**Passive wafer handling fork for a transfer robot**

**Who needs it**
- A builder of small wafer transfer robots for university clean rooms and process labs. It needs a fork made to its own drawing.
- Operators are often students. Badly taught moves and knocks are normal.

**Volume**
- 300 a year.

**What it carries**
- One SEMI M1 silicon wafer: 200 mm across, 0.725 mm thick, 53 g, at up to 120 °C.
- The wafer is held by weight and friction alone. The robot limits acceleration to 1 m/s².

**What it must fit**
- Wrist: three M3 screws on a 27.5 mm circle, 120° apart, one straight back, tightened to 0.4 N m. They pull down a 48 mm clamp disc.
- The wrist leaves room 70 mm wide until 20 mm ahead of the circle's centre, at every aim.
- The wafer's centre sits 235 mm ahead of that centre.
- Cassette: 6.35 mm pitch. Stay within 150 mm width and stop at least 5 mm inside the wafer's far rim.
- Stations: lift pins stand within an 80 mm circle about the wafer's centre. The fork must draw back past them.

**Targets**
- Aim adjustable by at least 15° to each side, and held in use.
- Height taken between wafers: 4 mm at most.
- Tip sag with a wafer, plus flatness error: 0.5 mm at most, the robot's pick margin.
- Mass: 160 g at most.
- A 20 N downward push on one tip leaves no permanent bend. A crash must not scatter fragments.
- No bare metal touches the wafer. No sharp edges; wipes clean.

**Maker's shop**
- Turning, milling, sheet metal, grinding, moulding and welding in house; regular suppliers for castings, extrusions, heat treatment and coatings.

## Design

Positions are from the centre of the screw circle on the seating face, with y toward the tips and z up.

## What loads a plate that carries 53 g

The wafer weighs 0.053 × 9.81 = 0.52 N. At y 235 it puts 0.12 N m on the mount. The fork's own weight adds about 0.14 N m, so strength in normal use is no issue. Three things are hard: the tips may miss level by only 0.5 mm, the blade must pass between wafers that are 6.35 − 0.725 = 5.6 mm apart, and a student may lean on a tip.

## Decisions

**1. Two tines that straddle the lift pins.**
- A single tongue under the wafer's centre would strike the pins. A closed ring could not draw back past them. Two tines with an open front can.
- The pins need 80 mm and the cassette allows 150 mm, which leaves 35 mm for each tine. I make the tines 20 mm wide and 96 mm apart, so the fork is 136 mm wide. That leaves 8 mm beside the pin circle and 7 mm to each side limit.
- The tips end at y 296.5. That is 61.5 mm past the wafer's centre, so the wafer cannot tip forward. Their outer corners are about 10 mm inside its rim.

**2. One piece, with no joint at the shoulder.**
- Separate tines screwed to a shoulder would need less plate. But a tilt of 0.05 mm across a 30 mm lap becomes 0.3 mm at a tip 190 mm ahead, most of the pick margin. The lap would also trap dirt.

**3. Aluminium 6061-T6, chosen by stiffness at equal mass.** The plan area is about 16,600 mm². At the 160 g limit, flat plates compare as follows:

| Plate | Thickness, mm | E × t³ (GPa mm³) |
|---|---|---|
| Steel | 1.2 | 360 |
| Titanium | 2.2 | 1,200 |
| Aluminium | 3.6 | 3,100 |
| Alumina | 2.5 | 5,600 |

- Titanium would sag over twice as much as aluminium, and steel far more.
- Alumina is stiffer and takes far more heat. But it shatters in a crash, which the brief rules out, and neither the shop nor its regular suppliers fire ceramics.

**4. 3.4 mm at the root, tapering to 2.0 mm at the tips.**
- The taper runs along the underside over the last 180 mm, so the wafer face stays one plane. It takes away 40 × 180 × 1.4 / 2 = 5,040 mm³, or 14 g, where weight has the longest lever.
- I estimate 0.18 mm of tip sag from the fork's own weight and 0.23 mm from the wafer, 0.41 mm together. With 0.05 mm of flatness error the total is 0.46 mm.
- Scaled down to 3.0 mm at the root, the wafer's share would grow by (3.4/3.0)³ and the fork's own by (3.4/3.0)². That gives about 0.57 mm, which fails.

**5. A broad shoulder with large inner radii.**
- The opening starts at y 69 with 39 mm corner radii. They widen each tine gradually into the shoulder, so a push on one tip meets no sharp inner corner.
- The shoulder's rear edge is one arc of 136 mm radius, with 13 mm outer corners. The shoulder also has three 3 mm holes.

**6. A tang that can be aimed.**
- The tang is 51 mm wide with a round end, so it carries the whole 48 mm disc with 1.2 mm of flat face to spare at the sides and rear. It also has room to turn within the wrist's 70 mm.
- Plain holes would fix the aim. Three arc slots, 3.4 mm wide for M3, let the fork turn 20° to each side.
- At 0.4 N m each screw pulls about 600 N. With a friction coefficient of 0.15, the clamp holds 3 × 600 × 0.15 × 13.75 mm = 3.7 N m. At 1 m/s², fork and wafer ask for 0.139 × 0.106 + 0.053 × 0.235 = 0.03 N m.

**7. Edges and skin that suit a wafer.**
- The edges of the walls are rounded to 0.3 mm on both faces, except at the tip bevels, against chipping and particles.
- Each tip has a 1.5 mm lead-in at 30° on the wafer face, so that it doesn't meet a low wafer with a square edge. The outer corners are chamfered 2.5 mm.
- Anodising puts a hard oxide between metal and wafer. The wafer face is then polished to Ra 0.4 to 0.8 µm.

**8. Milled from stress-relieved plate.**
- Stamping would leave the taper to be milled anyway, and would put stress into a part that must lie flat within 0.05 mm. A casting die isn't worth making for 300 a year.
- Stretched plate (T651) moves least when its faces are cut. Milling asks for inner corners that a cutter can reach: the tightest are the 1.7 mm slot ends and the 2.5 mm neck fillets.

The fork has no motor, bearing, cable, hose or bought part. The screws and clamp disc belong to the robot.

## Making it flat and keeping it flat

1. Laser-cut an oversize blank from 6 mm plate. This leaves 1.3 mm to remove from each face.
2. Tape the blank down as it lies, with its gaps shimmed, and face the wafer side as a datum. A blank that is sucked flat would spring back after the cut.
3. Hold it on that datum. Mill the seating face, taper, holes, slots and profile, and ease the edges.
4. Turn it over, support it unstrained on wedges, finish the wafer face, ease its edges and bevel the tips.
5. Lap 0.05 mm off each face with the fork loose.
6. Break the edges of the tip bevels by hand. Plasma-anodise, then polish the wafer face without breaking through the skin.
7. Check flatness unclamped and on edge, so that its weight doesn't bend it.

## Fitting it to the wrist

1. Lock out the robot and clean the seat. Carry the fork by its shoulder.
2. Lay the tang on the seat with the tip bevels up, and support the tines.
3. Fit the disc and screws finger tight. Turn the fork until the tines lie along the robot's reach.
4. Tighten the screws in turn to 0.4 N m.
5. Check the tips for level and teach the stations with a dummy wafer.

For service, three screws release the fork. A bent or scratched one is replaced whole.

## Check against the brief

- **Volume, 300 a year:** met by milling about six a week, with simple fixtures and no dies.
- **Wafer held at 1 m/s²:** to be tested. It needs a friction coefficient of 0.10; I expect slip at 2 to 3 m/s².
- **Wrist fit:** met, narrowly at full aim. Turned by 20°, the tang reaches 34.4 mm to one side at 20 mm ahead, against 35 mm, and the shoulder's rear edge comes back to 167 × cos 20° − 136 = 20.9 mm.
- **Aim:** the setting is met, 20° to each side against 15°. The hold is met for the robot's own moves, 3.7 N m against 0.03 N m, but open for knocks (see the end).
- **Cassette width and far rim:** met, 136 mm against 150 mm at most, and about 10 mm against 5 mm at least.
- **Lift pins:** met, 8 mm clear on each side.
- **Height between wafers, 4 mm:** met. The wafer's near rim is at y 135, where the blade is 3.4 − 1.4 × 18.5/180 = 3.26 mm thick. With droop it takes about 3.3 mm.
- **Sag plus flatness, 0.5 mm:** to be tested. The estimate is 0.46 mm, the thinnest margin here.
- **Mass, 160 g:** met. 51.3 cm³ × 2.70 g/cm³ = 139 g. The 130 g carried in the specification is low, and the weighed mass replaces it.
- **20 N on one tip:** met. At the tine's root the stress is 20 × 188.5 / (20 × 3.4²/6) = 98 MPa. I estimate about half of the 276 MPa yield once the corner is counted.
- **No fragments:** met for the plate, which bends before it breaks. Whether its brittle skin sheds flakes in a crash is to be tested.
- **Wafers at 120 °C:** to be tested. One wafer shares its heat with about 39 g of tine and brings it to some 73 °C. The alloy bears that, but the skin must be checked for crazing after many hot picks in a row.
- **No bare metal, wipes clean:** wiping is met by one piece without laps, polished to Ra 0.4 to 0.8 µm. Cover on the metal isn't shown yet: the skin's thickness must be set before release, so that polishing leaves oxide everywhere. Each fork is inspected for polish-through.
- **No sharp edges:** missed at the tips. Over the last 1.5 mm the bevel cuts the rounding away and leaves square edges at its sides, which must be broken by hand before anodising.

**Trade-offs and an open point**
- The alloy suits wafers to about 150 °C, but the skin has yet to be tested even at 120 °C. The fork must not serve a furnace station at 400 °C, where alumina is the right material.
- A sideways knock above about 3.7 / 0.2965 = 12 N at a tip turns the fork in its clamp. It must then be aimed again. Since knocks are normal here, this stays open: the buyer must say how hard a knock the aim has to survive. If that is more than about 12 N, the setting needs a positive lock, which isn't in the model yet.

design.py (build123d, millimetres) builds the pieces and their assembly, and ends with product, the parts list, where each made piece names the folder of its shop programs. Its other words: bodies: what moves as one, the first standing still; joints: a tree, each at 0 in the pose drawn; order: each copy with the way it comes from, and how far; show: about six seconds of the product at work; part_of: the larger machine; carries: the load of its use; yearly: how many are made in a year; spec: the ratings, loads, sizes and flows of such a product; tools: tool points with their payload.

FILE: design.py
"""Passive two-tine wafer fork: one flat plate that is clamped to the wrist of a wafer transfer robot."""

from math import radians, tan

from build123d import *


MATERIAL = "aluminium 6061-T6"  # as stretched, stress-relieved plate (T651)

# The origin is the centre of the slot circle on the seating face; y runs to the tips.
THICKNESS = 3.4
TIP_THICKNESS = 2.0
TAPER_L = 180
FLATNESS = 0.05  # of the whole wafer face, unclamped; with the sag it stays inside a pick margin of 0.5
FACE_RA = (0.4, 0.8)  # microns, on the finished wafer face
EDGE_R = 0.3  # edges of both faces are eased against chipping and particles

# Tang: the wrist's three clamp screws pass through arc slots, in which the fork is aimed
TANG_R = 25.5
SLOT_PCD = 27.5
SLOT_W = 3.4  # ISO 273 medium clearance for M3
SLOT_COUNT = 3
SLOT_FIRST = 270  # the first slot lies straight back
YAW = 20  # setting to each side

# Tines and the opening for a station's lift pins
LENGTH = 322
WIDTH = 136
TINE_W = 20
GAP = WIDTH - 2 * TINE_W
TIP_Y = LENGTH - TANG_R
TAPER_Y = TIP_Y - TAPER_L
TAPER_RISE = THICKNESS - TIP_THICKNESS
TIP_CHAMFER = 2.5
TIP_R = 0.5  # upright corners of the tips
BEVEL_L = 1.5  # lead-in across each tip, on the wafer face
BEVEL_ANGLE = 30
BEVEL_DROP = BEVEL_L * tan(radians(BEVEL_ANGLE))
OPENING_Y = 69
OPENING_R = 39

# Shoulder: its rear edge is one arc about a point on the centre line
REAR_R = 136
REAR_CENTRE_Y = 167
CORNER_R = 13
NECK_R = 2.5
HOLE_D = 3.0
MIDDLE_HOLE_Y = 36.5
OUTER_HOLE_X = 57
OUTER_HOLE_Y = 48.5
HOLES = [(-OUTER_HOLE_X, OUTER_HOLE_Y), (0, MIDDLE_HOLE_Y), (OUTER_HOLE_X, OUTER_HOLE_Y)]

# Load: SEMI M1 silicon wafer, 200 x 0.725. The tips end 10 inside its rim, clear of a cassette's rear teeth.
WAFER_Y = 235
WAFER_KG = 0.053


def fork_outline():
    """The fork's plan, without holes and slots."""
    with BuildSketch() as plan:
        # Shoulder and tines
        with Locations((0, REAR_CENTRE_Y)):
            Circle(REAR_R)
            Rectangle(WIDTH, TIP_Y - REAR_CENTRE_Y, align=(Align.CENTER, Align.MIN))
        Rectangle(WIDTH, TIP_Y, align=(Align.CENTER, Align.MIN), mode=Mode.INTERSECT)
        fillet(plan.vertices().filter_by(lambda v: abs(v.X) > GAP / 2).group_by(Axis.Y)[0], CORNER_R)
        chamfer(plan.vertices().group_by(Axis.Y)[-1].filter_by(lambda v: abs(v.X) > WIDTH / 2 - 1), TIP_CHAMFER)
        # Opening
        with Locations((0, OPENING_Y)):
            RectangleRounded(GAP, TIP_Y, OPENING_R, align=(Align.CENTER, Align.MIN), mode=Mode.SUBTRACT)
        fillet(plan.vertices().filter_by(lambda v: v.Y > REAR_CENTRE_Y), TIP_R)
        # Tang
        Circle(TANG_R)
        Rectangle(2 * TANG_R, MIDDLE_HOLE_Y, align=(Align.CENTER, Align.MIN))
        fillet(plan.vertices().filter_by(lambda v: TANG_R < v.Y < MIDDLE_HOLE_Y), NECK_R)
    return plan.sketch


def slot_outline():
    """One mounting slot, about +x."""
    with BuildSketch() as slot:
        SlotArc(Edge.make_circle(SLOT_PCD / 2, start_angle=-YAW, end_angle=YAW), SLOT_W)
    return slot.sketch


def make_fork():
    plan, slot = fork_outline(), slot_outline()
    with BuildPart() as fork:
        extrude(plan, amount=THICKNESS)
        # Mounting slots
        with BuildSketch():
            with PolarLocations(0, SLOT_COUNT, SLOT_FIRST):
                add(slot)
        extrude(amount=THICKNESS, mode=Mode.SUBTRACT)
        # Shoulder holes
        with Locations(*HOLES):
            Hole(HOLE_D / 2)
        # Taper under the tines
        with BuildSketch(Plane.YZ):
            Polygon((TAPER_Y, 0), (TIP_Y, 0), (TIP_Y, TAPER_RISE), align=None)
        extrude(amount=WIDTH / 2, both=True, mode=Mode.SUBTRACT)
        # Eased edges, where the walls meet either face
        walls = fork.faces().filter_by(lambda f: f.bounding_box().size.Z > TAPER_RISE + EDGE_R)
        fillet(walls.edges().filter_by(Axis.Z, reverse=True), EDGE_R)
        # Lead-in across the tips
        with BuildSketch(Plane.YZ):
            with Locations((TIP_Y, THICKNESS)):
                Polygon((-BEVEL_L, 0), (0, -BEVEL_DROP), (0, 0), align=None)
        extrude(amount=WIDTH / 2, both=True, mode=Mode.SUBTRACT)
    return fork.part


if __name__ == "__main__":
    fork = make_fork()
    assembly = Compound(children=[
        Location((0, 0, 0)) * fork,  # Fork-1
    ])

# The fork is passive: swing, lift and reach, with their drives, cables and sensors, are the host robot's,
# and so are the clamp disc and screws that lock the yaw setting.
product = {
    "name": "Wafer handling fork",
    "yearly": 300,  # an estimate for a blade that is made to one customer's drawing
    "part_of": "wafer transfer robot",
    "pieces": {"Fork": {"folder": "fork", "material": MATERIAL, "finish": "#e0d8c0 anodised"}},
    "bodies": {"fork": ["Fork-1"]},
    "joints": [],
    "show": [],
    "order": [{"put": ["Fork-1"]}],
    "tools": [{"on": "Fork-1", "at": [0, WAFER_Y, THICKNESS], "payload_kg": WAFER_KG}],
    "carries": [{"on": ["Fork-1"], "newtons": round(WAFER_KG * 9.81, 2)}],
    "spec": {
        "size": [WIDTH, LENGTH, THICKNESS],
        "grams": 130,
        "mates": [["Fork-1", f"PCD {SLOT_PCD}"]],
        "flatness": FLATNESS,
    },
}
